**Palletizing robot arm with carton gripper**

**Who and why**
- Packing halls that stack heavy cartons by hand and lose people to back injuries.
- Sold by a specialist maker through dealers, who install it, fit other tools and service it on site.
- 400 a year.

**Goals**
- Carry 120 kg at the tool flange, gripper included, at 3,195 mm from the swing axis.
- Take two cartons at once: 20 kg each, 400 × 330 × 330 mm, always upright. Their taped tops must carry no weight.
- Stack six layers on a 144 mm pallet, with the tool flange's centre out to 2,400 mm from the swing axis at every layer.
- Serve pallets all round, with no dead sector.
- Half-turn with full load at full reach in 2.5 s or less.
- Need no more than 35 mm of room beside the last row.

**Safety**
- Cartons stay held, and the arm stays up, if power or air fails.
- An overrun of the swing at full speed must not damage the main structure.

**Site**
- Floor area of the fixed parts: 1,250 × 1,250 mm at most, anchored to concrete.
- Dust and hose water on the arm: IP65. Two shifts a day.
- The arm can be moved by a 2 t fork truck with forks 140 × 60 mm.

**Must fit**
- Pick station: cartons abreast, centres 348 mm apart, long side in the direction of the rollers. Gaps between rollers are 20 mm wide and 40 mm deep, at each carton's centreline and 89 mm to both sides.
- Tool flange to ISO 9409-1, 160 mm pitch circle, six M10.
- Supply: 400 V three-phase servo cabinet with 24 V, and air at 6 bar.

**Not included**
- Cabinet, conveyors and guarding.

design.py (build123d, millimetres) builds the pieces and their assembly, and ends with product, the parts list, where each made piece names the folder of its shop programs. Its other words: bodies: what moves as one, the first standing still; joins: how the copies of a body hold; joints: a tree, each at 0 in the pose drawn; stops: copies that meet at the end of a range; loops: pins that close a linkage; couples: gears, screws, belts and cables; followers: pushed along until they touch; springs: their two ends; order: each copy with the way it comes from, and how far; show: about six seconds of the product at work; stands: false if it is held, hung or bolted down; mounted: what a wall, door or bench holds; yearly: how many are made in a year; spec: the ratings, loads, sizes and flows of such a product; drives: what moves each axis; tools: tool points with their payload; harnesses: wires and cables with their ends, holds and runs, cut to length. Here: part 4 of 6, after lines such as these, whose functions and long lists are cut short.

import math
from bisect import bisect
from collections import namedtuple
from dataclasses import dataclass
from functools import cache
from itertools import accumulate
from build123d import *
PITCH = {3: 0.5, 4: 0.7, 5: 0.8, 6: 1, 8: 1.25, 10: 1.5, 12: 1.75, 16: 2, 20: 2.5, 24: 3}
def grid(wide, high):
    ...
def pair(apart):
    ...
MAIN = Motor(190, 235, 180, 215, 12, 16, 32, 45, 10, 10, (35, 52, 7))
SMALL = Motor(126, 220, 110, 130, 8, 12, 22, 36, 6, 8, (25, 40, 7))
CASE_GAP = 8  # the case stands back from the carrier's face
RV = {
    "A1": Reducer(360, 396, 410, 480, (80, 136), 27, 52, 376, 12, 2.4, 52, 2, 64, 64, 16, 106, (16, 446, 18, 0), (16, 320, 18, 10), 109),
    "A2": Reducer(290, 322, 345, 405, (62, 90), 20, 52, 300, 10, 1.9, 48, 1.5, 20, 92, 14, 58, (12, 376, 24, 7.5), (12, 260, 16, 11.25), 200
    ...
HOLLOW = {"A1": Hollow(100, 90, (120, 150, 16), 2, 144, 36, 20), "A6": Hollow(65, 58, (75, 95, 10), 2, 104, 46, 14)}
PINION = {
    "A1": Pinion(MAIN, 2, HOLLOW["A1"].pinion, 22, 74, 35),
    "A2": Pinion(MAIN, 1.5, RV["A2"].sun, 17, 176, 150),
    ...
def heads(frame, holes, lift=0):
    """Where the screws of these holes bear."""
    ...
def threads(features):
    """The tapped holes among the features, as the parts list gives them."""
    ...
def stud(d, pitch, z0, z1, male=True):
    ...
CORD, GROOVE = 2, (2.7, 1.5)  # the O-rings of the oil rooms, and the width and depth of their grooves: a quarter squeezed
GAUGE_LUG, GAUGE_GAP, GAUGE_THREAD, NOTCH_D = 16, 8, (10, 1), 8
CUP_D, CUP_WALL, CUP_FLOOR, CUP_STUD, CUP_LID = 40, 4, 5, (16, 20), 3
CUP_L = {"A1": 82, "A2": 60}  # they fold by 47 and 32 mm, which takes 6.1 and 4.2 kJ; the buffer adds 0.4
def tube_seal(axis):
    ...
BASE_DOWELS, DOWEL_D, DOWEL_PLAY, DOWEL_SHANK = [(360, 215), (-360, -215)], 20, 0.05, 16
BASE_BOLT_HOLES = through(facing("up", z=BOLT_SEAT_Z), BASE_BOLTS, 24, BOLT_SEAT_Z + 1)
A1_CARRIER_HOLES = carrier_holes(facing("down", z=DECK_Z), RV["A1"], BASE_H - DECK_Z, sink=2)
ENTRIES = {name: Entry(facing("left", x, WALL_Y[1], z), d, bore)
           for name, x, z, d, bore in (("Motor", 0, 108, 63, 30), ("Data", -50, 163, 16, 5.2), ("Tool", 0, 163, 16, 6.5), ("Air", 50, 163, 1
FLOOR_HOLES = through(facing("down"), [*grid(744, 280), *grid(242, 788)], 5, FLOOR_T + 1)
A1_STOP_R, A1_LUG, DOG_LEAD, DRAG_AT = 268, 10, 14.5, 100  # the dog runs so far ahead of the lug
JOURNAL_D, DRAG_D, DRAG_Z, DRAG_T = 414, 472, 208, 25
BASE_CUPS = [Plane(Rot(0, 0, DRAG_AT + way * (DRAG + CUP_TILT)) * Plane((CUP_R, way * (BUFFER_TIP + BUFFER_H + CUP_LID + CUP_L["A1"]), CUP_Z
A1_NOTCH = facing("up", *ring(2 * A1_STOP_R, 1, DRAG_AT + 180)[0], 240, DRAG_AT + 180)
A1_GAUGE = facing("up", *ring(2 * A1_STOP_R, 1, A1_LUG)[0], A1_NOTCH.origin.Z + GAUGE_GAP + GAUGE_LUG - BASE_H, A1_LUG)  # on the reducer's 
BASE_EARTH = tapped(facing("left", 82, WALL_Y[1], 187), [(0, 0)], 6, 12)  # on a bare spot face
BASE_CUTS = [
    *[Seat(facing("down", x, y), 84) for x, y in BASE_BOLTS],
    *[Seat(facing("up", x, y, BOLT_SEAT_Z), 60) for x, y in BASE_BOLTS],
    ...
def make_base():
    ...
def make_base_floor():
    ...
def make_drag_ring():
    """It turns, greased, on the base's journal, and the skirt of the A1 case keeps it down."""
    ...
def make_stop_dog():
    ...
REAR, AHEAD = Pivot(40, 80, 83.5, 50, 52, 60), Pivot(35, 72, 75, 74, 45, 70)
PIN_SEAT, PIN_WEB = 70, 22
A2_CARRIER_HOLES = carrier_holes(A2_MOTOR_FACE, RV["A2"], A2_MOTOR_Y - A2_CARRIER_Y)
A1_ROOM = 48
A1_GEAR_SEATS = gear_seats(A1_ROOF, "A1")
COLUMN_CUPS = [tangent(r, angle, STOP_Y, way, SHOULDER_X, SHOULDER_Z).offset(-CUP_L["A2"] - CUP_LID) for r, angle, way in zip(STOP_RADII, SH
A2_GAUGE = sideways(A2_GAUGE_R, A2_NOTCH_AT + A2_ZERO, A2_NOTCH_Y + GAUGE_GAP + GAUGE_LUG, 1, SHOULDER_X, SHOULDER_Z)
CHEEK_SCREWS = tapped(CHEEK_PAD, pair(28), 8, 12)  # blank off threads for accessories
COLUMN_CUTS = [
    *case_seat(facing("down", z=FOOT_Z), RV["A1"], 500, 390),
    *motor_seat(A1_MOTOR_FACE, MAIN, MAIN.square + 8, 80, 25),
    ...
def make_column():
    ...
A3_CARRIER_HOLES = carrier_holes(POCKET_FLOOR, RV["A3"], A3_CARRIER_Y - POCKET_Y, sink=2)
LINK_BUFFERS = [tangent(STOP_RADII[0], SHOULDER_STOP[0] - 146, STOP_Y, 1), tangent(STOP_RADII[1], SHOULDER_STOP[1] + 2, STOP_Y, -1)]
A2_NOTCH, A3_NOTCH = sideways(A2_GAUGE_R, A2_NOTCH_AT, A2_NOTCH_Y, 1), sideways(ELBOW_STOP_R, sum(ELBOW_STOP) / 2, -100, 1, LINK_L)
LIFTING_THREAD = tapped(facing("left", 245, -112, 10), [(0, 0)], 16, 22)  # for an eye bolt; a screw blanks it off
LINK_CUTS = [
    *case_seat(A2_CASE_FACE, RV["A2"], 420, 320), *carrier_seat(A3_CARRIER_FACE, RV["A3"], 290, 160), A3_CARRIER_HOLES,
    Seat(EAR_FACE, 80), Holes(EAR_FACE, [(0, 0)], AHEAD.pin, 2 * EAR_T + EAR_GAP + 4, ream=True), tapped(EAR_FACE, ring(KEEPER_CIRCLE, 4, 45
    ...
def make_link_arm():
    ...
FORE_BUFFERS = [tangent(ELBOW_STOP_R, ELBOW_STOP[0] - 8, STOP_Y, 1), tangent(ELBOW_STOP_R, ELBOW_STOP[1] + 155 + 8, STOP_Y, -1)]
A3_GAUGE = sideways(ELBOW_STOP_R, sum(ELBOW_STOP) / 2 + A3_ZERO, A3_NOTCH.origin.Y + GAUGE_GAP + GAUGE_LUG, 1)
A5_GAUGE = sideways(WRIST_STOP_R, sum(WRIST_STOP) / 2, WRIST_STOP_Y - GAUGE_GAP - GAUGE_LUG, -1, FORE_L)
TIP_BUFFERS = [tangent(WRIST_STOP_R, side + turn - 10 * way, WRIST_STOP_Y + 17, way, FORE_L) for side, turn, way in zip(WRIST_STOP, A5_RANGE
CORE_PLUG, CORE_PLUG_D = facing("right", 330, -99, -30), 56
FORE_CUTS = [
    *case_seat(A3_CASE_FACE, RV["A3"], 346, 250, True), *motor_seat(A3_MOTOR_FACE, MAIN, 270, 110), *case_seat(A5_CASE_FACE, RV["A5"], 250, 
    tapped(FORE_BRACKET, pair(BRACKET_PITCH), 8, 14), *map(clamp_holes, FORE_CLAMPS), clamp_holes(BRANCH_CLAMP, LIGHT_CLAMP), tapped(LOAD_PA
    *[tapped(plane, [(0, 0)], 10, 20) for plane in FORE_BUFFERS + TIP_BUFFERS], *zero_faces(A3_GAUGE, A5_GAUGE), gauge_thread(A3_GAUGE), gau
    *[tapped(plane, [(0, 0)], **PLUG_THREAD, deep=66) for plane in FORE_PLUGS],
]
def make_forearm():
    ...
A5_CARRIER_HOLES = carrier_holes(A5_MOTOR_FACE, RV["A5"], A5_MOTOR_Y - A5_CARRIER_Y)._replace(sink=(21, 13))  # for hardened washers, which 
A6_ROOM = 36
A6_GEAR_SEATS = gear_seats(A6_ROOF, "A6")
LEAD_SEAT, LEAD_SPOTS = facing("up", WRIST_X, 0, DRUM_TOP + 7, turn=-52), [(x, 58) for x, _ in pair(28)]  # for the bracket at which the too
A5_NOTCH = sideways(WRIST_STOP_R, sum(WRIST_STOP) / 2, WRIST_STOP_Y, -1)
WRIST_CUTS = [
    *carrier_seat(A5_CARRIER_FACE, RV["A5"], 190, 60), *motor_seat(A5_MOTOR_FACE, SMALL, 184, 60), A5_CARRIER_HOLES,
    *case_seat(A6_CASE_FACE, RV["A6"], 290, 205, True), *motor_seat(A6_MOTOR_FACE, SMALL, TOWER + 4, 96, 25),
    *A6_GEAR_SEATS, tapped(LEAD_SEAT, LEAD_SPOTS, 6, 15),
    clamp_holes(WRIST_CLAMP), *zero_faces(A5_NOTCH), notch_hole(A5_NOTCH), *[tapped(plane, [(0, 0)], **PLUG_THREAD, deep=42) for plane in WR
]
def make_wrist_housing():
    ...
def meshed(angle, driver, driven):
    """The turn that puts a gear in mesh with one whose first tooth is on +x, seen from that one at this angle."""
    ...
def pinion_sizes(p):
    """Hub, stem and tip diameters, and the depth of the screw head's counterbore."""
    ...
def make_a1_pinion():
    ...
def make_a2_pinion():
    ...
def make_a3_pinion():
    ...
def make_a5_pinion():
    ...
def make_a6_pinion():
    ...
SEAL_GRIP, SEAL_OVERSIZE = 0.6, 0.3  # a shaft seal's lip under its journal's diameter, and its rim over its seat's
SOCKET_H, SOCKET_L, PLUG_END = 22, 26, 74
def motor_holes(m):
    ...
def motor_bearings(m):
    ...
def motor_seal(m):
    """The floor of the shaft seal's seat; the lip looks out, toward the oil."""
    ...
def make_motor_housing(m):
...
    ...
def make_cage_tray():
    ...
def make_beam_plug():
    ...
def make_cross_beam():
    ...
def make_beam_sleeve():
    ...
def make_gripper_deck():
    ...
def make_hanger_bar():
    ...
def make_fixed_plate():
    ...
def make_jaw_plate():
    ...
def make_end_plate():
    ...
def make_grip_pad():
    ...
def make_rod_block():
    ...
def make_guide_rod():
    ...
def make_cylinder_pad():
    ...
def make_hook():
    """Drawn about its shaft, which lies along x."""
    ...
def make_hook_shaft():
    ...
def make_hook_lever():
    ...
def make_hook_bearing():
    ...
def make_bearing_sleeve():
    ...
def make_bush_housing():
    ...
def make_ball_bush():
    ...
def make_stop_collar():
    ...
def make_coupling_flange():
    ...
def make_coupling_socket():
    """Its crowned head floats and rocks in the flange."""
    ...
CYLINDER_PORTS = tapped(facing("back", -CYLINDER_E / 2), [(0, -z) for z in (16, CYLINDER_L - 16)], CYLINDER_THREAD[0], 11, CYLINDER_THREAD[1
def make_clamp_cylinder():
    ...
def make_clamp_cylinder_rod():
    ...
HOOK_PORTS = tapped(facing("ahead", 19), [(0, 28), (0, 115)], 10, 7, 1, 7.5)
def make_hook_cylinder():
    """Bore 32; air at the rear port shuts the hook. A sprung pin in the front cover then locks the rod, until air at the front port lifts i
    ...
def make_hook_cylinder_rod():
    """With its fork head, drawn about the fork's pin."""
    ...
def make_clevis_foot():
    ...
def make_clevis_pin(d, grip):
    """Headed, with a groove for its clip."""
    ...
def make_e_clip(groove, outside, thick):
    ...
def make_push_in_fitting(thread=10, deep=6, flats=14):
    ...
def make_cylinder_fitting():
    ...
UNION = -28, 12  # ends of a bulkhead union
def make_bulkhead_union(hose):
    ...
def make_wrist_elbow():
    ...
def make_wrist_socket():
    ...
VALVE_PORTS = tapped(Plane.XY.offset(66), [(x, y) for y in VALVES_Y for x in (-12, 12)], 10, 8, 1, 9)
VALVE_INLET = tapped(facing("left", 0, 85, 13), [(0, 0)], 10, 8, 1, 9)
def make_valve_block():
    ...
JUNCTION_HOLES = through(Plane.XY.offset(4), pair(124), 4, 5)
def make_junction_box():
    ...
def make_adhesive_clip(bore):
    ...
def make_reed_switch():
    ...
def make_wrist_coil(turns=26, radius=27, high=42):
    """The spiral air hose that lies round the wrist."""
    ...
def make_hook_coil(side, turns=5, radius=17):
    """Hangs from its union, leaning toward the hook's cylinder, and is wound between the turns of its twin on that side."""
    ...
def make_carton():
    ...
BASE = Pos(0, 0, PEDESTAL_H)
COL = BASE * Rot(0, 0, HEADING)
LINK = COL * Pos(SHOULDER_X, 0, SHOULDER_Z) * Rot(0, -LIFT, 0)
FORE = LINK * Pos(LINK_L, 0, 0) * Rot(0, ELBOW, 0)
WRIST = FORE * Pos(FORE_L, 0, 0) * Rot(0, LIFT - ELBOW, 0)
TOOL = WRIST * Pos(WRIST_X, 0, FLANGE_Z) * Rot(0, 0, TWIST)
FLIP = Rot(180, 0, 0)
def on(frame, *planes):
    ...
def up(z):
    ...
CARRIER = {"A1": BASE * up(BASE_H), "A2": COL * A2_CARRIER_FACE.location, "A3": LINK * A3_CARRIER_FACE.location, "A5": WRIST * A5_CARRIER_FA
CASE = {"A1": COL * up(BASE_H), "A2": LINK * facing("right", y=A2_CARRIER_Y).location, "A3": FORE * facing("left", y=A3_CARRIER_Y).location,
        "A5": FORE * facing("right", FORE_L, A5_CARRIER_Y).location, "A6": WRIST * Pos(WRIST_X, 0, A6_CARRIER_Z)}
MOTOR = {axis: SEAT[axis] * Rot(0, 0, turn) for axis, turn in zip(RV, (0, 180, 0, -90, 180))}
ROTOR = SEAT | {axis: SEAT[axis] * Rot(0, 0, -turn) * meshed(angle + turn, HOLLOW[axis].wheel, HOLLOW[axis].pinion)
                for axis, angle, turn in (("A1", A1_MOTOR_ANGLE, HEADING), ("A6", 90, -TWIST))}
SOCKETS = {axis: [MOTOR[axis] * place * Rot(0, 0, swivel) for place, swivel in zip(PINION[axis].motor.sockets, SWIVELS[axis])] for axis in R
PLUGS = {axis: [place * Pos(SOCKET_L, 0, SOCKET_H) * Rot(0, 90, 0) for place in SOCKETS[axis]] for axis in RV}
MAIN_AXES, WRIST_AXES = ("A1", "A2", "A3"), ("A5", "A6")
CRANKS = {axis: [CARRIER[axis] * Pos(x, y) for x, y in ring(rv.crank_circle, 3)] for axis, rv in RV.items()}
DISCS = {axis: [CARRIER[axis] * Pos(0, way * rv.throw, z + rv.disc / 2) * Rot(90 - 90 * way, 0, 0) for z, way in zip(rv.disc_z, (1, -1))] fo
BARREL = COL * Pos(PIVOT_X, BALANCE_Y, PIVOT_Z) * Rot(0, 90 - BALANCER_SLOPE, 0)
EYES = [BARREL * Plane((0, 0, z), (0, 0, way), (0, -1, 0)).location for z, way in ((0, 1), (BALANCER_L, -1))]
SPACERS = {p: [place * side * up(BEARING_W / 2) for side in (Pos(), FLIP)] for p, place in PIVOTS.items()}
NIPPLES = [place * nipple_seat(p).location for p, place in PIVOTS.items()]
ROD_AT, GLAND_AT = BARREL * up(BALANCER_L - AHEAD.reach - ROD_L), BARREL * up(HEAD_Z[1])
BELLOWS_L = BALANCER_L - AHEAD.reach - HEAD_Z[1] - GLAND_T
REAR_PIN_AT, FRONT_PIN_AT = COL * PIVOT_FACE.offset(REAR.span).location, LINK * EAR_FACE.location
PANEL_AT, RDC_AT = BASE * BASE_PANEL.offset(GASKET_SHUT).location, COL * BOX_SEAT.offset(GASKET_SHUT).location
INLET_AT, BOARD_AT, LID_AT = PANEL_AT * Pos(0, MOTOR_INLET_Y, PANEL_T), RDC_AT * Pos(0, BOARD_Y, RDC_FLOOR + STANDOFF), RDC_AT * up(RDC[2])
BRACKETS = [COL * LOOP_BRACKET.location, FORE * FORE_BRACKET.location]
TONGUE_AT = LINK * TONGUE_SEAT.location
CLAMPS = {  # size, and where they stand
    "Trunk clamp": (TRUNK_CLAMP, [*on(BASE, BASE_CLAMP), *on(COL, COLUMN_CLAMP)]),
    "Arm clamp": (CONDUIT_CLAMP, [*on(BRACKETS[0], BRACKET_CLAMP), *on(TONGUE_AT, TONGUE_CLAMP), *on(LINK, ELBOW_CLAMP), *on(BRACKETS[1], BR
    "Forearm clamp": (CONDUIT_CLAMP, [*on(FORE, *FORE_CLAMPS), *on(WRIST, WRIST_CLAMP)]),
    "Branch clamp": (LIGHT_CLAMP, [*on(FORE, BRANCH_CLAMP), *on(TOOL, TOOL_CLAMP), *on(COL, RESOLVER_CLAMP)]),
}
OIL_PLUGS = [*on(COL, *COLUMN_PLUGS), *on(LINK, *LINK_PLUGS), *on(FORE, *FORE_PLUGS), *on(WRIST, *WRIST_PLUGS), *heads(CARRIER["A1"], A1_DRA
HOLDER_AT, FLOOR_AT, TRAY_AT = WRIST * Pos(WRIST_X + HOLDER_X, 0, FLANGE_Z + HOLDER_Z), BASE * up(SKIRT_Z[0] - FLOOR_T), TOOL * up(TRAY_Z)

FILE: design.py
CARTRIDGES = [*on(CASE["A1"], A1_GAUGE), *on(COL, A2_GAUGE), *on(FORE, A3_GAUGE, A5_GAUGE), *on(HOLDER_AT, A6_GAUGE)]
NOTCHES = [*on(BASE, A1_NOTCH), *on(LINK, A2_NOTCH, A3_NOTCH), *on(WRIST, A5_NOTCH), *on(TOOL, A6_NOTCH)]
CUPS = {"A1": on(BASE, *BASE_CUPS), "A2": on(COL, *COLUMN_CUPS)}
CUP_PLUGS = [place * up(CUP_L[axis]) for axis, where in CUPS.items() for place in where]
BUFFERS = [*on(LINK, *LINK_BUFFERS), *on(FORE, *FORE_BUFFERS, *TIP_BUFFERS), *[place * up(CUP_LID) for place in CUP_PLUGS[:2]]]
LEAD_AT = WRIST * LEAD_SEAT.offset(LEAD_T).location * Rot(0, 180, 0)
WRIST_PORTS = [place * Rot(0, 0, -90) for place in heads(LEAD_AT, LEAD_PORTS)]  # socket and elbow; their x points to the arm
DRAG_RING_AT = BASE * Rot(0, 0, DRAG_AT) * up(DRAG_Z)
ENTRY_AT = {name: BASE * entry.plane.location for name, entry in ENTRIES.items()}
LEGS = [Rot(0, 0, turn) * Pos(LEG_APART / 2, LEG_APART / 2) for turn in range(0, 360, 90)]
BEAMS = [leg * Pos(-LEG / 2, 0, z) * Rot(0, -90, 0) for z in (TOP_Z - LEG / 2, BRACE_Z) for leg in LEGS]
TOPS = [Rot(0, 0, turn) * Pos(TOP_X, 0, TOP_Z) for turn in (0, 180)]


def upright(y, way):
    """One place on each clamp unit, for a flat piece that stands at y and whose face looks along +y (1) or -y (-1)."""
    return [TOOL * unit * Plane((0, y, 0), (-way, 0, 0), (0, way, 0)).location for unit in UNITS]


FIXED, JAWS, ENDS = upright(PLATE_Y - PLATE_T, 1), upright(JAW_Y, -1), upright(END_Y + PLATE_T, -1)
CYLINDERS = [place * Pos(0, ROD_Z) for place in upright(PLATE_Y - PLATE_T, -1)]
BLOCKS = [place * Pos(*spot, -BLOCK_T) for place in FIXED for spot in GUIDE_SPOTS]
HOUSINGS = [place * Pos(*spot, PLATE_T) for place in JAWS for spot in GUIDE_SPOTS]
BUSHES = [place * end for end in (up(HOUSING_L), up(-PLATE_T) * FLIP) for place in HOUSINGS]
COLLARS = [BUSHES[k] * up(8 + JAW_RELEASE + BUMPER_T) * Rot(0, 0, 180) for k in (1, 0, 3, 2)]  # numbered as the rods
COUPLINGS = [place * Pos(0, ROD_Z) * FLIP for place in JAWS]
CYLINDER_PADS = [place * Pos(0, ROD_Z, PLATE_T) for place in FIXED]
HOOK_BEARINGS = [place * Pos(x, HOOK_Z, PLATE_T) for place in FIXED for x, _ in pair(HOOK_BEARINGS_APART)]
CLEVIS_FEET = [place * Pos(0, HOOK_PIVOT_Z, PLATE_T) for place in FIXED]
HOOKS = [TOOL * unit * Pos(0, PLATE_Y + HOOK_Y, HOOK_Z) for unit in UNITS]
FORKS = [place * Pos(0, *LEVER_PIN) * FLIP for place in HOOKS]
HOOK_CYLINDERS = [place * up(-HOOK_CYLINDER_L) for place in FORKS]
CARTONS = [TOOL * unit * Pos(0, PLATE_Y - PLATE_T - PAD_T, PLATE_BOTTOM - 3) for unit in UNITS]
ACROSS = Rot(0, 90, 0)
VALVES, JUNCTION = TOOL * Pos(*VALVES_AT, DECK_TOP), TOOL * Pos(*JUNCTION_AT, -ADAPTER_T)
BEAM_PLUGS = [TOOL * Rot(0, 0, turn) * Pos(CROSS_BEAM[2] / 2, y, DECK_TOP + CROSS_BEAM[0] / 2) * ACROSS for turn, y in ((0, CROSS_Y), (180, -CROSS_Y), (0, -CROSS_Y), (180, CROSS_Y))]
HOSE_UNIONS = [TOOL * Pos(*spot, DECK_TOP - DECK_T) for spot in HOSE_TOPS]
HOSE_CLIPS = [*[TOOL * Pos(x, PLATE_Y + y, DECK_TOP) for y in (11, 52) for x in (-130, 0, 130)],
              *[TOOL * Pos(x, y, TRAY_Z) * Rot(0, 0, turn) * FLIP for x, y, turn in ((-24, -38, 0), (-20, 52, 45))]]
LEAD_CLIPS = [TOOL * Pos(x, -125, -ADAPTER_T) * FLIP for x, _ in pair(140)]
AIR_UNIONS = [heads(PANEL_AT, PANEL_PORTS)[2], *[TOOL * Pos(*spot) for spot in COIL_SPOTS]]
FITTINGS = [*heads(VALVES, VALVE_PORTS), *heads(VALVES, VALVE_INLET), *[p for place in HOOK_CYLINDERS for p in heads(place, HOOK_PORTS)]]
CYLINDER_FITTINGS = [p for place in CYLINDERS for p in heads(place, CYLINDER_PORTS)]
REEDS = [place * Pos(0, CYLINDER_E / 2 - 2, 53 + CYLINDER_OUT) * Rot(-90, 0, 0) for place in CYLINDERS]
CLIPS = [place * ACROSS * up(z) * Rot(0, 0, 90) for group, z in ((HOOK_CYLINDERS, 12.62), (FORKS, 10.12)) for place in group]
EARTH_NUT = heads(PANEL_AT, EARTH_HOLE, -PANEL_T - 2)[0] * FLIP  # over two lugs
FRAME_NUTS = [TOOL * Pos(*spot, DECK_TOP - DECK_T) * FLIP for x in BEAM_BOLTS_X for spot in grid(2 * x, 2 * CROSS_Y)]


def all_heads(frames, holes):
    return [place for frame in frames for place in heads(frame, holes)]


SCREWS = {  # ISO 4762: thread, length, places. The reducers' are 12.9 (M8 37, M10 73, M12 128, M16 318 N m), the rest 8.8; all but the earth screws get threadlocker
    **{f"{axis} case screw": (RV[axis].case_screws[0], length, heads(CASE[axis], case_holes(RV[axis]))) for axis, length in zip(RV, (80, 50, 50, 40, 80))},
    "A1 carrier screw": (16, 60, heads(BASE, A1_CARRIER_HOLES)),
    "A2 carrier screw": (12, 70, heads(COL, A2_CARRIER_HOLES)),
    "A3 carrier screw": (12, 50, heads(LINK, A3_CARRIER_HOLES)),
    "A5 carrier screw": (10, 50, heads(WRIST, A5_CARRIER_HOLES, 2)),
    "A6 carrier screw": (8, 20, heads(TOOL, FLANGE_HOLES)),
    **{f"{axis} pinion screw": (p.motor.centre_screw, p.screw, [ROTOR[axis] * up(pinion_sizes(p)[3] - p.reach) * FLIP]) for axis, p in PINION.items()},
    "Main motor screw": (12, 40, all_heads([MOTOR[axis] for axis in MAIN_AXES], motor_holes(MAIN))),
    "Wrist motor screw": (8, 30, all_heads([MOTOR[axis] for axis in WRIST_AXES], motor_holes(SMALL))),
    "Gland screw": (8, 25, heads(GLAND_AT, GLAND_HOLES)),
    "Rear pin screw": (16, 50, heads(REAR_PIN_AT, REAR_PIN_HOLE, PIN_DRAW + PIN_WEB + 3)),
    "Keeper screw": (6, 18, heads(FRONT_PIN_AT, KEEPER_HOLES)),
    "Cheek screw": (8, 10, heads(COL, CHEEK_SCREWS)),
    "Holder screw": (5, 25, heads(HOLDER_AT, HOLDER_CUTS[0])),
    "Floor screw": (5, 12, heads(FLOOR_AT, FLOOR_HOLES)),
    "Cage screw": (6, 110, heads(TRAY_AT, TRAY_HOLES)),
    "Panel screw": (6, 16, heads(PANEL_AT, PANEL_HOLES)),
    "Inlet screw": (4, 10, heads(INLET_AT, INLET_HOLES)),
    "Earth screw": (8, 20, heads(PANEL_AT, EARTH_HOLE)),
    "Base earth screw": (6, 10, heads(BASE, BASE_EARTH, 1)),
    "Tongue screw": (8, 18, heads(TONGUE_AT, TONGUE_CUTS[0])),
    "Lead bracket screw": (6, 18, heads(LEAD_AT, LEAD_HOLES)),
    "Box screw": (6, 25, heads(RDC_AT, RDC_FEET, CONTACT_WASHER[2])),
    "Board screw": (3, 6, heads(BOARD_AT, BOARD_HOLES)),
    "Lid screw": (5, 16, heads(LID_AT, LID_HOLES)),
    "Bracket screw": (8, 18, all_heads(BRACKETS, BRACKET_HOLES)),
    **{f"{name} screw": (6, c.screw, all_heads(where, clamp_screws(c))) for name, (c, where) in CLAMPS.items()},
    "Tool screw": (10, 35, heads(TOOL, TOOL_HOLES)),
    "Adapter bolt": (10, 100, heads(TOOL, ADAPTER_HOLES)),
    "Beam bolt": (10, 80, [TOOL * Pos(*spot, -ADAPTER_T) for spot in grid(2 * BEAM_BOLTS_X[1], 2 * CROSS_Y)]),
    "Hanger screw": (8, 50, heads(TOOL, HANGER_HOLES)),
    "Block screw": (6, 30, all_heads(FIXED, BLOCK_HOLES)),
    "Guide screw": (10, 35, all_heads(ENDS, END_HOLES)),
    "Bush screw": (5, 20, all_heads(BUSHES[:4], BUSH_HOLES)),
    "Housing screw": (5, 35, all_heads(BUSHES[4:], BUSH_HOLES)),
    "Coupling screw": (6, 30, all_heads(JAWS, COUPLING_HOLES)),
    "Collar screw": (6, 18, all_heads(COLLARS, COLLAR_HOLE)),
    "Cylinder screw": (8, 45, all_heads(CYLINDER_PADS, PAD_HOLES)),
    "Hook bearing screw": (6, 35, [place * up(SLEEVE_HEAD[1]) for place in all_heads(HOOK_BEARINGS, HOOK_BEARING_HOLES)]),
    "Clevis foot screw": (6, 16, all_heads(CLEVIS_FEET, CLEVIS_FOOT_HOLES)),
    "Valve screw": (5, 35, heads(VALVES, VALVE_HOLES)),
    "Junction box screw": (4, 10, heads(JUNCTION, JUNCTION_HOLES)),
}
SET_SCREWS = [heads(place, BLOCK_SET_SCREW, 16 + GUIDE_D / 2 - BLOCK / 2)[0] for place in BLOCKS]


def copies(piece, where):
    return [place * piece for place in where]


def screws(name):
    size, length, where = SCREWS[name]
    return copies(make_cap_screw(size, length), where)


def clamps(name):
    size, where = CLAMPS[name]
    return copies(make_cable_clamp(size), where)


def motors(axes):
    """The parts of the like motors on these axes."""
    m, frames = PINION[axes[0]].motor, [MOTOR[axis] for axis in axes]
    return {
        "housing": copies(make_motor_housing(m), frames), "cap": copies(make_motor_cap(m), frames), "stator": copies(make_motor_stator(m), frames),
        "rotor": copies(make_motor_rotor(m), [ROTOR[axis] for axis in axes]), "brake": copies(make_motor_brake(m), frames),
        "bearing": copies(make_ring(*m.bearing, 0.6), [frame * place for frame in frames for place in motor_bearings(m)]),
        "shaft seal": copies(make_lip_seal(m.seal[0] - SEAL_GRIP, *m.seal[1:], SEAL_OVERSIZE), [frame * motor_seal(m).location for frame in frames]),
        "resolver": copies(make_ring(31, 56, 22), [frame * up(m.cap + 4) for frame in frames]),
        "socket": copies(make_motor_socket(), [place for axis in axes for place in SOCKETS[axis]]),
        "O-ring": copies(make_o_ring(m.spigot + 1, CORD), [frame * up(GROOVE[1] / 2) for frame in frames]),
    }


def reducer(axis):
    """The parts of this axis's reducer."""
    rv, frame, cranks = RV[axis], CARRIER[axis], CRANKS[axis]
    parts = {
        "case": [CASE[axis] * make_reducer_case(rv)], "pins": [frame * make_reducer_pins(rv)], "carrier": [frame * make_reducer_carrier(rv)],
        "main bearing": copies(make_reducer_bearing(rv), [frame * up(z) for z in rv.bearing_z]),
        "lip seal": [frame * up(CASE_GAP + 1) * make_lip_seal(rv.carrier, rv.race, 11)],
        "case O-ring": [frame * up(rv.flange_z[1] - GROOVE[1] / 2) * make_o_ring(rv.body + 1, CORD)],
        "carrier O-ring": [frame * up(GROOVE[1] / 2) * make_o_ring(rv.face_ring, CORD)],
        "disc": copies(make_reducer_disc(rv), DISCS[axis]), "crank": copies(make_reducer_crank(rv), cranks),
        "spur gear": copies(make_reducer_gear(rv), [place * meshed(120 * k, rv.sun, rv.planet) for k, place in enumerate(cranks)]),
        "taper bearing": copies(make_ring(rv.journal, rv.crank, rv.disc), [place * up(z) for z in rv.bearing_z for place in cranks]),
        "needle bearing": copies(make_ring(rv.eccentric, rv.crank, rv.disc), [place * Pos(0, way * rv.throw, z) for z, way in zip(rv.disc_z, (1, -1)) for place in cranks]),
    }
    if hollow := HOLLOW.get(axis):
        parts["centre gear"] = [frame * make_centre_gear(rv, hollow, {"A1": A1_ROOM, "A6": A6_ROOM}[axis])]
        parts["centre bearing"] = [frame * up(rv.height - hollow.bearing[2]) * make_ring(*hollow.bearing)]
    return parts


if __name__ == "__main__":
    a1, a2, a3, a5, a6 = map(reducer, RV)
    main, small = motors(MAIN_AXES), motors(WRIST_AXES)
    assembly = Compound(children=[
        *copies(make_pedestal_foot(), LEGS),  # Pedestal foot
        *copies(make_pedestal_leg(), [leg * up(FOOT_T) for leg in LEGS]),  # Pedestal leg
        *copies(make_pedestal_beam(), BEAMS),  # Pedestal beam
        *copies(make_pedestal_top(), TOPS),  # Pedestal top
        BASE * Pos(*BASE_DOWELS[0]) * make_base_dowel(),  # Base dowel-1
        BASE * Pos(*BASE_DOWELS[1]) * Rot(0, 0, 90 + math.degrees(math.atan2(*BASE_DOWELS[1][::-1]))) * make_diamond_pin(),  # Diamond pin-1
        *copies(make_ring(25, 44, 4), heads(BASE, BASE_BOLT_HOLES)),  # Base washer
        *copies(make_hex_bolt(24, 75), heads(BASE, BASE_BOLT_HOLES, 4)),  # Base bolt
        BASE * make_base(),  # Base-1
        COL * make_column(),  # Column-1
        LINK * make_link_arm(),  # Link arm-1
        FORE * make_forearm(),  # Forearm-1
        WRIST * make_wrist_housing(),  # Wrist housing-1
        TOOL * make_tool_flange(),  # Tool flange-1
        *a1["case"],  # A1 reducer case
        *a1["pins"],  # A1 reducer pins
        *a1["carrier"],  # A1 reducer carrier
        *a1["main bearing"],  # A1 reducer main bearing
        *a1["lip seal"],  # A1 reducer lip seal
        *a1["disc"],  # A1 reducer disc
        *a1["crank"],  # A1 reducer crank
        *a1["spur gear"],  # A1 reducer spur gear
        *a1["taper bearing"],  # A1 reducer taper bearing
        *a1["needle bearing"],  # A1 reducer needle bearing
        *a1["centre gear"],  # A1 reducer centre gear
        *a1["centre bearing"],  # A1 reducer centre bearing
        *a1["case O-ring"],  # A1 case O-ring
        *a1["carrier O-ring"],  # A1 carrier O-ring
        ROTOR["A1"] * make_a1_pinion(),  # A1 pinion-1
        *screws("A1 pinion screw"),  # A1 pinion screw
        *screws("A1 case screw"),  # A1 case screw
        *screws("A1 carrier screw"),  # A1 carrier screw
        CARRIER["A1"] * make_a1_cable_tube(),  # A1 cable tube-1
        COL * A1_GEAR_SEATS[0].plane.location * make_ring(*HOLLOW["A1"].bearing, 1),  # A1 gear bearing-1
        COL * A1_GEAR_SEATS[2].plane.location * make_lip_seal(*tube_seal("A1"), SEAL_OVERSIZE),  # A1 tube seal-1
        *a2["case"],  # A2 reducer case
        *a2["pins"],  # A2 reducer pins
        *a2["carrier"],  # A2 reducer carrier
        *a2["main bearing"],  # A2 reducer main bearing
        *a2["lip seal"],  # A2 reducer lip seal
        *a2["disc"],  # A2 reducer disc
        *a2["crank"],  # A2 reducer crank
        *a2["spur gear"],  # A2 reducer spur gear
        *a2["taper bearing"],  # A2 reducer taper bearing
        *a2["needle bearing"],  # A2 reducer needle bearing
        *a2["case O-ring"],  # A2 case O-ring
        *a2["carrier O-ring"],  # A2 carrier O-ring
        ROTOR["A2"] * make_a2_pinion(),  # A2 pinion-1
        *screws("A2 pinion screw"),  # A2 pinion screw
        *screws("A2 case screw"),  # A2 case screw
        *screws("A2 carrier screw"),  # A2 carrier screw
        *a3["case"],  # A3 reducer case
        *a3["pins"],  # A3 reducer pins
        *a3["carrier"],  # A3 reducer carrier
        *a3["main bearing"],  # A3 reducer main bearing
        *a3["lip seal"],  # A3 reducer lip seal
        *a3["disc"],  # A3 reducer disc
        *a3["crank"],  # A3 reducer crank
        *a3["spur gear"],  # A3 reducer spur gear
        *a3["taper bearing"],  # A3 reducer taper bearing
        *a3["needle bearing"],  # A3 reducer needle bearing
        *a3["case O-ring"],  # A3 case O-ring
        *a3["carrier O-ring"],  # A3 carrier O-ring
        ROTOR["A3"] * make_a3_pinion(),  # A3 pinion-1
        *screws("A3 pinion screw"),  # A3 pinion screw
        *screws("A3 case screw"),  # A3 case screw
        *screws("A3 carrier screw"),  # A3 carrier screw
        *a5["case"],  # A5 reducer case
        *a5["pins"],  # A5 reducer pins
        *a5["carrier"],  # A5 reducer carrier
        *a5["main bearing"],  # A5 reducer main bearing
        *a5["lip seal"],  # A5 reducer lip seal
        *a5["disc"],  # A5 reducer disc
        *a5["crank"],  # A5 reducer crank
        *a5["spur gear"],  # A5 reducer spur gear
        *a5["taper bearing"],  # A5 reducer taper bearing
        *a5["needle bearing"],  # A5 reducer needle bearing
        *a5["case O-ring"],  # A5 case O-ring
        *a5["carrier O-ring"],  # A5 carrier O-ring
        ROTOR["A5"] * make_a5_pinion(),  # A5 pinion-1
        *screws("A5 pinion screw"),  # A5 pinion screw
        *screws("A5 case screw"),  # A5 case screw
        *copies(make_ring(10.5, 20, 2), heads(WRIST, A5_CARRIER_HOLES)),  # A5 carrier washer
        *screws("A5 carrier screw"),  # A5 carrier screw
        *a6["case"],  # A6 reducer case
        *a6["pins"],  # A6 reducer pins
        *a6["carrier"],  # A6 reducer carrier
        *a6["main bearing"],  # A6 reducer main bearing
        *a6["lip seal"],  # A6 reducer lip seal
        *a6["disc"],  # A6 reducer disc
        *a6["crank"],  # A6 reducer crank
        *a6["spur gear"],  # A6 reducer spur gear
        *a6["taper bearing"],  # A6 reducer taper bearing
        *a6["needle bearing"],  # A6 reducer needle bearing
        *a6["centre gear"],  # A6 reducer centre gear
        *a6["centre bearing"],  # A6 reducer centre bearing
        *a6["case O-ring"],  # A6 case O-ring
        *a6["carrier O-ring"],  # A6 carrier O-ring
        ROTOR["A6"] * make_a6_pinion(),  # A6 pinion-1
        *screws("A6 pinion screw"),  # A6 pinion screw
        *screws("A6 case screw"),  # A6 case screw
        *screws("A6 carrier screw"),  # A6 carrier screw
        CARRIER["A6"] * make_a6_cable_tube(),  # A6 cable tube-1
        WRIST * A6_GEAR_SEATS[0].plane.location * make_ring(*HOLLOW["A6"].bearing, 0.6),  # A6 gear bearing-1
        WRIST * A6_GEAR_SEATS[2].plane.location * make_lip_seal(*tube_seal("A6"), SEAL_OVERSIZE),  # A6 tube seal-1
        *main["housing"],  # Main motor housing
        *main["cap"],  # Main motor cap
        *main["stator"],  # Main motor stator
        *main["rotor"],  # Main motor rotor
        *main["brake"],  # Main motor brake
        *main["bearing"],  # Main motor bearing
        *main["shaft seal"],  # Main motor shaft seal
        *main["resolver"],  # Main motor resolver
        *main["socket"],  # Main motor socket
        *main["O-ring"],  # Main motor O-ring
        *screws("Main motor screw"),  # Main motor screw
        *small["housing"],  # Wrist motor housing
        *small["cap"],  # Wrist motor cap
        *small["stator"],  # Wrist motor stator
        *small["rotor"],  # Wrist motor rotor
        *small["brake"],  # Wrist motor brake
        *small["bearing"],  # Wrist motor bearing
        *small["shaft seal"],  # Wrist motor shaft seal
        *small["resolver"],  # Wrist motor resolver
        *small["socket"],  # Wrist motor socket
        *small["O-ring"],  # Wrist motor O-ring
        *screws("Wrist motor screw"),  # Wrist motor screw
        *copies(make_motor_plug(), [place for axis in RV for place in PLUGS[axis]]),  # Motor plug
        BARREL * make_balancer_barrel(),  # Balancer barrel-1
        BARREL * make_barrel_end(),  # Barrel end-1
        BARREL * make_balancer_head(),  # Balancer head-1
        GLAND_AT * make_balancer_gland(),  # Balancer gland-1
        GLAND_AT * up(sum(GLAND_GROOVE[1:]) / 2) * make_o_ring(59, 3),  # Gland O-ring-1
        GLAND_AT * up(ROD_GROOVE[2]) * FLIP * make_cup_seal(ROD_D, ROD_GROOVE[0], 6),  # Rod seal-1
        ROD_AT * make_balancer_rod(),  # Balancer rod-1
        ROD_AT * up(-PISTON_L) * make_balancer_piston(),  # Balancer piston-1
        ROD_AT * up(PISTON_GROOVE[1] - PISTON_L) * make_cup_seal(PISTON_GROOVE[0], BARREL_BORE, 7.5),  # Piston seal-1
        ROD_AT * up(sum(PISTON_RING[1:]) / 2 - PISTON_L) * make_o_ring(PISTON_BORE, 2.5),  # Piston O-ring-1
        ROD_AT * up(-PISTON_L) * FLIP * make_nut(24, 36, 24),  # Piston nut-1
        EYES[0] * make_rear_eye(),  # Rear eye-1
        EYES[0] * make_pivot_bearing(REAR, True),  # Rear bearing outer ring-1
        EYES[0] * make_pivot_bearing(REAR, False),  # Rear bearing inner ring-1
        EYES[0] * up(BEARING_W / 2) * make_circlip(REAR),  # Rear circlip-1
        *copies(make_rear_spacer(), SPACERS[REAR]),  # Rear spacer
        EYES[1] * make_front_eye(),  # Front eye-1
        EYES[1] * make_pivot_bearing(AHEAD, True),  # Front bearing outer ring-1
        EYES[1] * make_pivot_bearing(AHEAD, False),  # Front bearing inner ring-1
        EYES[1] * up(BEARING_W / 2) * make_circlip(AHEAD),  # Front circlip-1
        *copies(make_front_spacer(), SPACERS[AHEAD]),  # Front spacer
        *copies(make_set_screw(10), heads(EYES[1], EYE_SET_SCREW)),  # Eye set screw
        *copies(make_grease_nipple_nipple(), NIPPLES),  # Grease nipple

        *copies(make_breather_plug(), heads(BARREL, BARREL_VENT)),  # Breather plug
        GLAND_AT * up(GLAND_T) * make_bellows(BELLOWS_L),  # Bellows-1
        *copies(make_bonded_ring("Accumulator"), heads(BARREL, ACCUMULATOR_PORTS)),  # Accumulator seal ring
        *copies(make_bonded_lip("Accumulator"), heads(BARREL, ACCUMULATOR_PORTS)),  # Accumulator seal lip
        *copies(make_accumulator(), heads(BARREL, ACCUMULATOR_PORTS, BONDED_T)),  # Accumulator
        BARREL * GAUGE_PORT.location * make_bonded_ring("Gauge"),  # Gauge seal ring-1
        BARREL * GAUGE_PORT.location * make_bonded_lip("Gauge"),  # Gauge seal lip-1
        BARREL * GAUGE_PORT.offset(BONDED_T).location * make_pressure_gauge(),  # Pressure gauge-1
        REAR_PIN_AT * make_rear_pin(),  # Rear pin-1
        *copies(make_ring(17, 30, 3), heads(REAR_PIN_AT, REAR_PIN_HOLE, PIN_DRAW + PIN_WEB)),  # Rear pin washer
        FRONT_PIN_AT * make_front_pin(),  # Front pin-1
        *screws("Gland screw"),  # Gland screw
        *screws("Rear pin screw"),  # Rear pin screw
        *screws("Keeper screw"),  # Keeper screw
        BARREL * FILLING_PORT.location * make_filling_coupling(),  # Filling coupling-1
        BARREL * TIP_PORTS[0].location * make_head_plug(),  # Head plug-1
        BARREL * TIP_PORTS[1].location * make_burst_disc(),  # Burst disc-1
        *copies(make_oil_plug(), OIL_PLUGS),  # Oil plug
        *copies(make_zeroing_cartridge(), CARTRIDGES),  # Zeroing cartridge
        *copies(make_gauge_pin(), CARTRIDGES),  # Gauge pin
        *copies(make_gauge_spring(), [place * up(CARTRIDGE_BORES[1][1]) for place in CARTRIDGES]),  # Gauge spring
        *copies(make_e_clip(2.3, 6, 0.6), [place * up(CARTRIDGE_FOOT[0][1] - 0.62) for place in CARTRIDGES]),  # Gauge clip
        *copies(make_gauge_cap(), [place * up(CARTRIDGE_TOP[0][1]) for place in CARTRIDGES]),  # Gauge cap
        *copies(make_notch_pin(), NOTCHES),  # Notch pin
        HOLDER_AT * make_gauge_holder(),  # Gauge holder-1
        *screws("Holder screw"),  # Holder screw
        *copies(make_buffer(), BUFFERS),  # Stop buffer
        *copies(make_a1_crush_cup(), CUPS["A1"]),  # A1 crush cup
        *copies(make_a2_crush_cup(), CUPS["A2"]),  # A2 crush cup
        *copies(make_cup_plug(), CUP_PLUGS),  # Cup plug
        DRAG_RING_AT * make_drag_ring(),  # Drag ring-1
        DRAG_RING_AT * make_stop_dog(),  # Stop dog-1
        *screws("Cheek screw"),  # Cheek screw
        *copies(make_hex_bolt(16, 20), heads(LINK, LIFTING_THREAD)),  # Blanking screw
        FORE * CORE_PLUG.location * make_core_plug(),  # Core plug-1
        FLOOR_AT * make_base_floor(),  # Base floor-1
        *screws("Floor screw"),  # Floor screw
        ENTRY_AT["Motor"] * make_cable_entry("Motor"),  # Motor grommet-1
        ENTRY_AT["Data"] * make_cable_entry("Data"),  # Data grommet-1
        ENTRY_AT["Tool"] * make_cable_entry("Tool"),  # Tool grommet-1
        ENTRY_AT["Air"] * make_cable_entry("Air"),  # Air grommet-1
        PANEL_AT * up(-GASKET_T) * make_panel_gasket(),  # Panel gasket-1
        PANEL_AT * make_connector_panel(),  # Connector panel-1
        INLET_AT * make_motor_inlet(),  # Motor inlet-1
        *copies(make_panel_socket(), heads(PANEL_AT, PANEL_PORTS)[:2]),  # Panel socket
        EARTH_NUT * make_nut(8, 13, 6.8),  # Earth nut-1
        *screws("Panel screw"),  # Panel screw
        *screws("Inlet screw"),  # Inlet screw
        *screws("Earth screw"),  # Earth screw
        *screws("Base earth screw"),  # Base earth screw
        RDC_AT * up(-GASKET_T) * make_floor_gasket(),  # Floor gasket-1
        RDC_AT * make_resolver_box(),  # Resolver box-1
        *copies(make_standoff(), heads(RDC_AT, RDC_POSTS)),  # Standoff
        BOARD_AT * make_resolver_board(),  # Resolver board-1
        RDC_AT * up(RDC[2] - REBATE[1]) * make_lid_gasket(),  # Lid gasket-1
        LID_AT * make_resolver_box_lid(),  # Resolver box lid-1
        *copies(make_cable_gland(), heads(RDC_AT, RDC_PORTS)),  # Cable gland
        *copies(make_ring(*CONTACT_WASHER), heads(RDC_AT, RDC_FEET)),  # Contact washer
        *screws("Box screw"),  # Box screw
        *screws("Board screw"),  # Board screw
        *screws("Lid screw"),  # Lid screw
        *copies(make_cable_bracket(), BRACKETS),  # Cable bracket
        TONGUE_AT * make_cable_tongue(),  # Cable tongue-1
        *screws("Bracket screw"),  # Bracket screw
        *screws("Tongue screw"),  # Tongue screw
        LEAD_AT * make_lead_bracket(),  # Lead bracket-1
        *screws("Lead bracket screw"),  # Lead bracket screw
        WRIST_PORTS[0] * make_wrist_socket(),  # Wrist socket-1
        WRIST_PORTS[1] * make_wrist_elbow(),  # Wrist elbow-1
        *clamps("Trunk clamp"),  # Trunk clamp
        *screws("Trunk clamp screw"),  # Trunk clamp screw
        *clamps("Arm clamp"),  # Arm clamp
        *screws("Arm clamp screw"),  # Arm clamp screw
        *clamps("Forearm clamp"),  # Forearm clamp
        *screws("Forearm clamp screw"),  # Forearm clamp screw
        *clamps("Branch clamp"),  # Branch clamp
        *screws("Branch clamp screw"),  # Branch clamp screw
        TOOL * make_adapter_plate(),  # Adapter plate-1
        TOOL * ADAPTER_SEAT.plane.location * make_centring_ring(),  # Centring ring-1
        TOOL * Pos(*DOWEL_SPOT[0], -12) * make_ring(0, 10, 24, 1),  # Tool dowel-1
        *copies(make_cage_pillar(), [TRAY_AT * Pos(x, y, TRAY_T) for x, y in CAGE_SPOTS]),  # Cage pillar
        TRAY_AT * make_cage_tray(),  # Cage tray-1
        *screws("Cage screw"),  # Cage screw
        *copies(make_cross_beam(), [TOOL * Pos(CROSS_BEAM[2] / 2, y, DECK_TOP + CROSS_BEAM[0] / 2) * Rot(0, -90, 0) for y in (CROSS_Y, -CROSS_Y)]),  # Cross beam
        *copies(make_beam_plug(), BEAM_PLUGS),  # Beam plug
        TOOL * make_gripper_deck(),  # Gripper deck-1
        *copies(make_hanger_bar(), [TOOL * Pos(HANGER[2] / 2, y, PLATE_TOP + HANGER[0] / 2) * Rot(0, -90, 0) for y in HANGER_Y]),  # Hanger bar
        *copies(make_beam_sleeve(), [place * FLIP * up(DECK_T + CROSS_WALL) for place in FRAME_NUTS]),  # Beam sleeve
        *copies(make_nut(10, 16, 8.4), FRAME_NUTS),  # Frame nut
        *copies(make_fixed_plate(), FIXED),  # Fixed plate
        *copies(make_jaw_plate(), JAWS),  # Jaw plate
        *copies(make_end_plate(), ENDS),  # End plate
        *copies(make_grip_pad(), [place * Pos(0, PLATE_BOTTOM + PAD[1] / 2 + 7, -PAD_T) for place in FIXED + JAWS]),  # Grip pad
        *copies(make_rod_block(), BLOCKS),  # Rod block
        *copies(make_guide_rod(), [place * up(BLOCK_T - GUIDE_L) for place in BLOCKS]),  # Guide rod
        *copies(make_set_screw(16), SET_SCREWS),  # Rod set screw
        *copies(make_bush_housing(), HOUSINGS),  # Bush housing
        *copies(make_ball_bush(), BUSHES),  # Ball bush
        *copies(make_clamp_cylinder(), CYLINDERS),  # Clamp cylinder
        *copies(make_clamp_cylinder_rod(), [place * up(CYLINDER_OUT) for place in CYLINDERS]),  # Clamp cylinder rod
        *copies(make_cylinder_pad(), CYLINDER_PADS),  # Cylinder pad
        *copies(make_nut(16, 24, 8), [place * up(COUPLING_L) for place in COUPLINGS]),  # Jaw nut
        *copies(make_coupling_flange(), COUPLINGS),  # Coupling flange
        *copies(make_coupling_socket(), COUPLINGS),  # Coupling socket
        *copies(make_stop_collar(), COLLARS),  # Stop collar
        *copies(make_ring(GUIDE_D + 1, 40, BUMPER_T), [place * up(-BUMPER_T) for place in COLLARS]),  # Collar bumper
        *copies(make_reed_switch(), REEDS),  # Reed switch
        *copies(make_hook(), HOOKS),  # Hook
        *copies(make_hook_shaft(), [place * ACROSS for place in HOOKS]),  # Hook shaft
        *copies(make_hook_lever(), [place * Plane.YZ.location * Rot(0, 0, -HOOK_SWING / 2) for place in HOOKS]),  # Hook lever
        *copies(make_hook_bearing(), HOOK_BEARINGS),  # Hook bearing
        *copies(make_bearing_sleeve(), all_heads(HOOK_BEARINGS, HOOK_BEARING_HOLES)),  # Bearing sleeve
        *copies(make_clevis_foot(), CLEVIS_FEET),  # Clevis foot
        *copies(make_hook_cylinder(), HOOK_CYLINDERS),  # Hook cylinder
        *copies(make_hook_cylinder_rod(), FORKS),  # Hook cylinder rod
        *copies(make_clevis_pin(8, 25), [place * ACROSS for place in HOOK_CYLINDERS]),  # Foot pin
        *copies(make_clevis_pin(10, 20), [place * ACROSS for place in FORKS]),  # Fork pin
        *copies(make_e_clip(6, 12, 0.7), CLIPS),  # Pin clip
        VALVES * make_valve_block(),  # Valve block-1
        JUNCTION * make_junction_box(),  # Junction box-1
        *copies(make_push_in_fitting(), FITTINGS),  # Push-in fitting
        *copies(make_cylinder_fitting(), CYLINDER_FITTINGS),  # Cylinder fitting
        *copies(make_bulkhead_union(12), AIR_UNIONS),  # Air union
        *copies(make_bulkhead_union(8), [place * FLIP for place in HOSE_UNIONS]),  # Hose union
        TOOL * make_wrist_coil(),  # Wrist spiral hose-1
        *copies(make_hook_coil(1), HOSE_UNIONS[:2]),  # Hook spiral hose
        *copies(make_hook_coil(-1), HOSE_UNIONS[2:]),  # Hook return hose
        *copies(make_adhesive_clip(8), HOSE_CLIPS),  # Hose clip
        *copies(make_adhesive_clip(4), LEAD_CLIPS),  # Lead clip
        *screws("Tool screw"),  # Tool screw
        *screws("Adapter bolt"),  # Adapter bolt
        *screws("Beam bolt"),  # Beam bolt
        *screws("Hanger screw"),  # Hanger screw
        *screws("Block screw"),  # Block screw
        *screws("Guide screw"),  # Guide screw
        *screws("Bush screw"),  # Bush screw
        *screws("Housing screw"),  # Housing screw
        *screws("Coupling screw"),  # Coupling screw
        *screws("Collar screw"),  # Collar screw
        *screws("Cylinder screw"),  # Cylinder screw
        *screws("Hook bearing screw"),  # Hook bearing screw
        *screws("Clevis foot screw"),  # Clevis foot screw
        *screws("Valve screw"),  # Valve screw
        *screws("Junction box screw"),  # Junction box screw
        *copies(make_carton(), CARTONS),  # Carton
    ])


# ---------------------------------------------------------------- parts list
ORANGE, BLACK, BLUE, WHITE = "#e8601c paint", "#1b1c1f paint", "#34495c paint", "#ecebe6 paint"
IRON, CAST_ALLOY, ALLOY, MILD, S355, TEMPERED = "ductile iron", "aluminium A356", "aluminium 6061-T6", "mild steel S235", "structural steel S355", "alloy steel 42CrMo4"
MADE = {  # material, finish, threads
    "Pedestal foot": (MILD, BLUE), "Pedestal leg": (MILD, BLUE), "Pedestal beam": (MILD, BLUE), "Pedestal top": (MILD, BLUE, threads([TOP_HOLES])),
    "Base": (IRON, BLACK, threads(BASE_CUTS)), "Column": (IRON, ORANGE, threads(COLUMN_CUTS)), "Link arm": (IRON, ORANGE, threads(LINK_CUTS)),
    "Forearm": (CAST_ALLOY, ORANGE, threads(FORE_CUTS)), "Wrist housing": (CAST_ALLOY, ORANGE, threads(WRIST_CUTS)), "Tool flange": (TEMPERED, "blackened steel"),
    **{f"{axis} pinion": ("case-hardening steel 16MnCr5", "steel") for axis in RV}, "A1 cable tube": (S355, "blackened steel"), "A6 cable tube": (S355, "blackened steel"),
    "Balancer barrel": (S355, BLACK, threads([BARREL_VENT])), "Barrel end": (S355, BLACK), "Balancer head": (S355, BLACK, threads(HEAD_CUTS)), "Balancer gland": ("cast iron", "blackened steel"),
    "Balancer rod": (TEMPERED, "chrome", stud(*ROD_THREAD, ROD[2][1], ROD[0][1]) + stud(*ROD_THREAD, ROD[-3][1], ROD[-1][1])),
    "Balancer piston": (IRON, "steel"), "Front eye": ("steel C45", "blackened steel", threads(eye_cuts(AHEAD))),
    "Rear pin": (TEMPERED, "blackened steel"), "Front pin": (TEMPERED, "blackened steel"),
    "Zeroing cartridge": ("stainless steel 303", "stainless steel", stud(*GAUGE_THREAD, CARTRIDGE_FOOT[2][1], CARTRIDGE_FOOT[0][1]) + stud(*PROBE_THREAD, CARTRIDGE_TOP[2][1], CARTRIDGE_TOP[0][1])),
    "Connector panel": (MILD, BLACK, threads(PANEL_CUTS)), "Resolver box": (ALLOY, BLACK, threads(RDC_CUTS)), "Resolver box lid": (ALLOY, BLACK), "Lid gasket": ("foam", "black rubber"),
    "Resolver board": ("FR4", "green"), "Cable bracket": (MILD, "zinc steel"),
    "Adapter plate": (ALLOY, WHITE, threads(ADAPTER_CUTS)), "Cross beam": ("aluminium 6063-T6", BLACK), "Gripper deck": (ALLOY, "aluminium", threads(DECK_CUTS)), "Hanger bar": (ALLOY, BLACK),
    "Fixed plate": (ALLOY, WHITE), "Jaw plate": (ALLOY, WHITE), "End plate": (ALLOY, WHITE), "Grip pad": ("rubber NR", "black rubber"), "Rod block": (ALLOY, "aluminium"),
    "Guide rod": ("hardened shaft steel", "steel"), "Cylinder pad": (ALLOY, "aluminium"),
    "Hook": (MILD, "zinc steel"), "Hook shaft": (MILD, "zinc steel"), "Hook lever": (MILD, "zinc steel"), "Hook bearing": ("acetal (POM)", "white plastic"),
    "Bush housing": (ALLOY, "aluminium", threads(HOUSING_CUTS)), "Beam sleeve": (MILD, "zinc steel"), "Cable tongue": (MILD, "zinc steel"), "Floor gasket": ("rubber NBR", "black rubber"),
    "Rear eye": (S355, BLACK, threads(eye_cuts(REAR))), "Rear spacer": ("steel C45", "blackened steel"), "Front spacer": ("steel C45", "blackened steel"), "Centring ring": (S355, "blackened steel"),
    "Gauge pin": ("stainless steel 303", "stainless steel"), "Gauge spring": ("stainless steel 304", "stainless steel"), "Notch pin": ("stainless steel 303", "stainless steel"),
    "Gauge holder": (S355, "blackened steel", threads(HOLDER_CUTS)), "Drag ring": (S355, "blackened steel"), "Stop dog": (S355, "blackened steel"),
    "Base floor": ("steel DC01", BLACK), "Panel gasket": ("rubber NBR", "black rubber"), "Cage pillar": (ALLOY, "aluminium"), "Cage tray": (ALLOY, "aluminium"),
    **{f"{axis} crush cup": (MILD, "blackened steel", stud(CUP_STUD[0], PITCH[CUP_STUD[0]], CUP_FOOT[2][1], CUP_FOOT[0][1])) for axis in CUP_L},
    "Cup plug": (S355, "blackened steel", threads([CUP_PLUG_THREAD])), "Base dowel": (TEMPERED, "blackened steel"), "Diamond pin": (TEMPERED, "blackened steel"),
    "Lead bracket": (MILD, "zinc steel", threads([LEAD_PORTS])),
}
MOTOR_PARTS = {  # count, grams in the main and the wrist motor, material, finish
    "housing": (1, (5500, 3200), "aluminium", BLACK), "cap": (1, (800, 400), "aluminium", BLACK), "stator": (1, (10000, 2800), "steel", "copper"),
    "rotor": (1, (5500, 2500), "steel", "steel"), "brake": (1, (2250, 1100), "steel", "zinc steel"), "bearing": (2, (200, 90), "steel", "steel"),
    "shaft seal": (1, (18, 12), "rubber FKM", "black rubber"), "resolver": (1, (200, 200), "steel", "copper"), "socket": (2, (90, 90), "zinc", "nickel"),
}
REDUCER_PARTS = {  # count, grams axis by axis
    "case": (1, (38000, 16400, 9600, 3800, 6000)), "pins": (1, (6200, 3800, 2200, 700, 780)), "carrier": (1, (44000, 26000, 15000, 5500, 6800)),
    "main bearing": (2, (3600, 1900, 1100, 330, 450)), "lip seal": (1, (200, 140, 90, 45, 55)), "disc": (2, (12000, 6000, 3500, 1200, 1500)),
    "crank": (3, (840, 550, 330, 80, 75)), "spur gear": (3, (1500, 1300, 800, 260, 210)), "taper bearing": (6, (280, 180, 110, 25, 23)),
    "needle bearing": (6, (160, 100, 60, 14, 13)), "centre gear": (1, (10500, 0, 0, 0, 2950)), "centre bearing": (1, (570, 0, 0, 0, 150)),
}
# Wound for 1.35 N m/A, so that they generate 375 V at the 4600 rpm of the axes' top speeds; these are reached for moments, the rated power holds at 2800 rpm
MOTOR_NAMES = {"Main": "AC servomotor 400 V, 5.5 kW and 14 A at 2800 rpm, 27 N m and 20 A at stall, 70 N m peak, 4800 rpm at most, 190 square, with 24 V 40 N m holding brake, resolver and oil-tight FKM shaft seal",
               "Wrist": "AC servomotor 2.5 kW 400 V, 10 N m and 7.5 A at stall, 26 N m peak, 4800 rpm at most, 126 square, with 24 V 14 N m holding brake, resolver and oil-tight FKM shaft seal"}
CLAMP_CYLINDER = "profile air cylinder, bore 50, stroke 200, 1178 N at 6 bar, with 24 V reed switch and its lead"
HOOK_CYLINDER = "double-acting round air cylinder 32 x 50, with an end lock that holds the rod out against 1 kN without air, and fork head, 480 N at 6 bar"
COUPLING = "flanged floating coupling for a piston rod M16x1.5, 2 mm of radial and 4 degrees of angular play, 10 kN"
STOP_COLLAR = "slit clamp collar {} x {} x {} with bonded bumper, holds 5 kN".format(*COLLAR)


def bought(name, material, finish, grams, thread=(), **more):
    return {"bought": name, "material": material, "finish": finish, "grams": round(grams, 2), **({"threads": list(thread)} if thread else {}), **more}


def reducer_parts(axis):
    return {part: row for part, row in REDUCER_PARTS.items() if axis in HOLLOW or not part.startswith("centre")}


pieces = {name: {"folder": name.lower().replace(" ", "_"), **dict(zip(("material", "finish", "threads"), row))} for name, row in MADE.items()}
pieces |= {name: {"bought": f"ISO4762 M{size}x{length}"} for name, (size, length, _) in SCREWS.items()}
for n, (kind, m) in enumerate((("Main", MAIN), ("Wrist", SMALL))):
    tappings = {"rotor": stud(m.centre_screw, PITCH[m.centre_screw], -m.shaft_l, CENTRE_THREAD - m.shaft_l, False),
                "socket": [{"male": True, "d": 23, "pitch": 1, "from": [SOCKET_L - 11, 0, SOCKET_H], "to": [SOCKET_L, 0, SOCKET_H]}]}
    for part, (_, grams, material, finish) in MOTOR_PARTS.items():
        pieces[f"{kind} motor {part}"] = bought(MOTOR_NAMES[kind], material, finish, grams[n], tappings.get(part))
    pieces[f"{kind} motor O-ring"] = {"bought": f"ORING {m.spigot + 1}x{CORD}"}
for n, (axis, rv) in enumerate(RV.items()):
    for part, (_, grams) in reducer_parts(axis).items():
        pieces[f"{axis} reducer {part}"] = bought(
            f"{'hollow ' * (axis in HOLLOW)}cycloidal reducer, {rv.flange} across, {rv.ratio:.0f}:1, with main bearings", "rubber FKM" if part == "lip seal" else "steel",
            {"case": ORANGE, "lip seal": "black rubber", "carrier": "blackened steel"}.get(part, "steel"), grams[n], threads({"carrier": carrier_threads(rv), "case": case_threads(rv)}.get(part, [])))
    pieces |= {f"{axis} {part} O-ring": {"bought": f"ORING {bore}x{CORD}"} for part, bore in (("case", rv.body + 1), ("carrier", rv.face_ring))}
pieces |= {
    **{f"{axis} tube seal": bought("shaft seal {} x {} x {} FKM".format(*tube_seal(axis)), "rubber FKM", "black rubber", 45) for axis in HOLLOW},
    **{f"{axis} gear bearing": bought("thin-section ball bearing {} x {} x {}".format(*HOLLOW[axis].bearing), "steel", "steel", grams) for axis, grams in (("A1", 570), ("A6", 150))},
    **{name: bought(f"split cable clamp DIN 3015-1, group {c.group}, bore {c.bore}", "PP", "black plastic", 9 * c.group) for name, (c, _) in CLAMPS.items()},
    "Base washer": {"bought": "ISO7089 M24"}, "Base bolt": {"bought": "ISO4017 M24x75"}, "Blanking screw": {"bought": "ISO4017 M16x20"}, "Frame nut": {"bought": "ISO4032 M10"}, "Earth nut": {"bought": "ISO4032 M8"},

    "Jaw nut": {"bought": "ISO4035 M16x1.5"}, "Tool dowel": {"bought": "ISO2338 10x24"}, "Rod set screw": {"bought": "ISO4026 M8x16"}, "Pin clip": {"bought": "DIN6799 6"},
    "Rear pin washer": {"bought": "ISO7089 M16"}, "Gland O-ring": {"bought": "ORING 59x3"}, "Piston O-ring": {"bought": "ORING 25x2.5"},
    "Eye set screw": {"bought": "ISO4026 M8x10"}, "A5 carrier washer": {"bought": "ISO7089 M10"},
    "Cable gland": bought("EMC cable gland M12x1.5, IP68, with a contact spring that grips the cable's screen all round", "brass", "nickel", 14, stud(12, 1.5, 0, -8)),
    "Contact washer": bought("toothed contact washer M6, {} x {} x {}".format(*CONTACT_WASHER), "spring steel", "zinc steel", 0.8),
    "Wrist socket": bought("M12 panel socket, 12 poles, screened, IP67, thread M16x1.5, moulded on its cable", "brass", "nickel", 25, stud(16, 1.5, 0, -10)),
    "Wrist elbow": bought("push-in bulkhead elbow M16x1.5, 8 mm tube, 10 bar", "brass", "nickel", 45, stud(16, 1.5, 0, UNION[0])),
    "Coupling flange": bought(COUPLING, "steel", "zinc steel", 320, threads([COUPLING_THREADS])), "Coupling socket": bought(COUPLING, "steel", "zinc steel", 90, stud(16, 1.5, COUPLING_L, 7, False)),
    "Stop collar": bought(STOP_COLLAR, "steel", "blackened steel", 115, threads([COLLAR_THREAD])), "Collar bumper": bought(STOP_COLLAR, "TPU", "black rubber", 7),
    "Motor plug": bought("M23 cable plug with screen clamp, 630 V 30 A", "zinc", "nickel", 110, stud(23, 1, -10, 0, False)),
    "Rod seal": bought("rod seal 32 x 40 x 6, 400 bar", "TPU", "blue plastic", 4), "Piston seal": bought("piston seal 60 x 50 x 7.5, 400 bar", "TPU", "blue plastic", 8),
    "Piston nut": bought("all-metal prevailing torque lock nut ISO 10513 M24x2, class 10", "steel", "zinc steel", 125, stud(*ROD_THREAD, 0, 24, False)),
    **{f"{end} bearing {part} ring": bought(f"sealed spherical roller bearing {p.pin} x {p.seat} x {BEARING_W}, with grease groove, {rating} kN static", "steel", "steel", grams / 2)
       for end, p, rating, grams in (("Rear", REAR, 90, 570), ("Front", AHEAD, 85, 520)) for part in ("outer", "inner")},
    **{f"{end} circlip": bought(f"bore circlip DIN 472 {p.seat} x {CIRCLIP_T}, groove {p.groove} x {CIRCLIP_GROOVE}", "spring steel", "blackened steel", 0.3 * p.seat, flexible=True)
       for end, p in (("Rear", REAR), ("Front", AHEAD))},
    **{f"{port} seal {part}": bought(f"bonded seal M{size}, {bore} x {outside} x {BONDED_T}, nitrile, 400 bar", material, finish, share * size)
       for port, (size, bore, _, outside) in BONDED_SEALS.items() for part, material, finish, share in (("ring", "steel", "zinc steel", 0.1), ("lip", "rubber NBR", "black rubber", 0.01))},
    "Grease nipple": bought("grease nipple M8x1, DIN 71412 A, straight", "zinc steel", "zinc steel", 4.4, stud(GREASE_NIPPLE_D, 1, -GREASE_NIPPLE_DEEP, 0)),
    "Breather plug": bought("breather plug M8x1, taper thread, with a sintered bronze filter of 40 um", "brass", "brass", 4, stud(*BREATHER_THREAD, 0, -BREATHER_DEEP)),
    "Bellows": bought("rod bellows 48 / 32, 75 to 350 long, with breather sieves and two band clips", "rubber NBR", "black rubber", 170),
    "Accumulator": bought("diaphragm accumulator 0.75 l, 330 bar, nitrogen at 110 bar", "steel", BLACK, 3600, stud(20, 1.5, 0, -14)),
    "Pressure gauge": bought("back entry pressure gauge 63, 400 bar", "stainless steel", "stainless steel", 200, stud(12, 1.5, 0, -11)),
    "Burst disc": bought("burst disc plug M16x1.5 with captive seal, relieves at 300 bar", "steel", "zinc steel", 45, stud(16, 1.5, 0, -11)),
    "Oil plug": bought("taper screw plug DIN906 M16x1.5, coated with sealant, hexagon socket 8", "steel", "zinc steel", 12, stud(16, 1.5, 2, -8)),
    "Head plug": bought("screw plug M16x1.5 with captive seal, 400 bar, hexagon socket 8", "steel", "zinc steel", 24, stud(16, 1.5, 0, -11)),
    "Filling coupling": bought("test coupling M16x1.5 with check valve, captive seal and cap, 400 bar", "steel", "zinc steel", 85, stud(16, 1.5, 0, -11)),
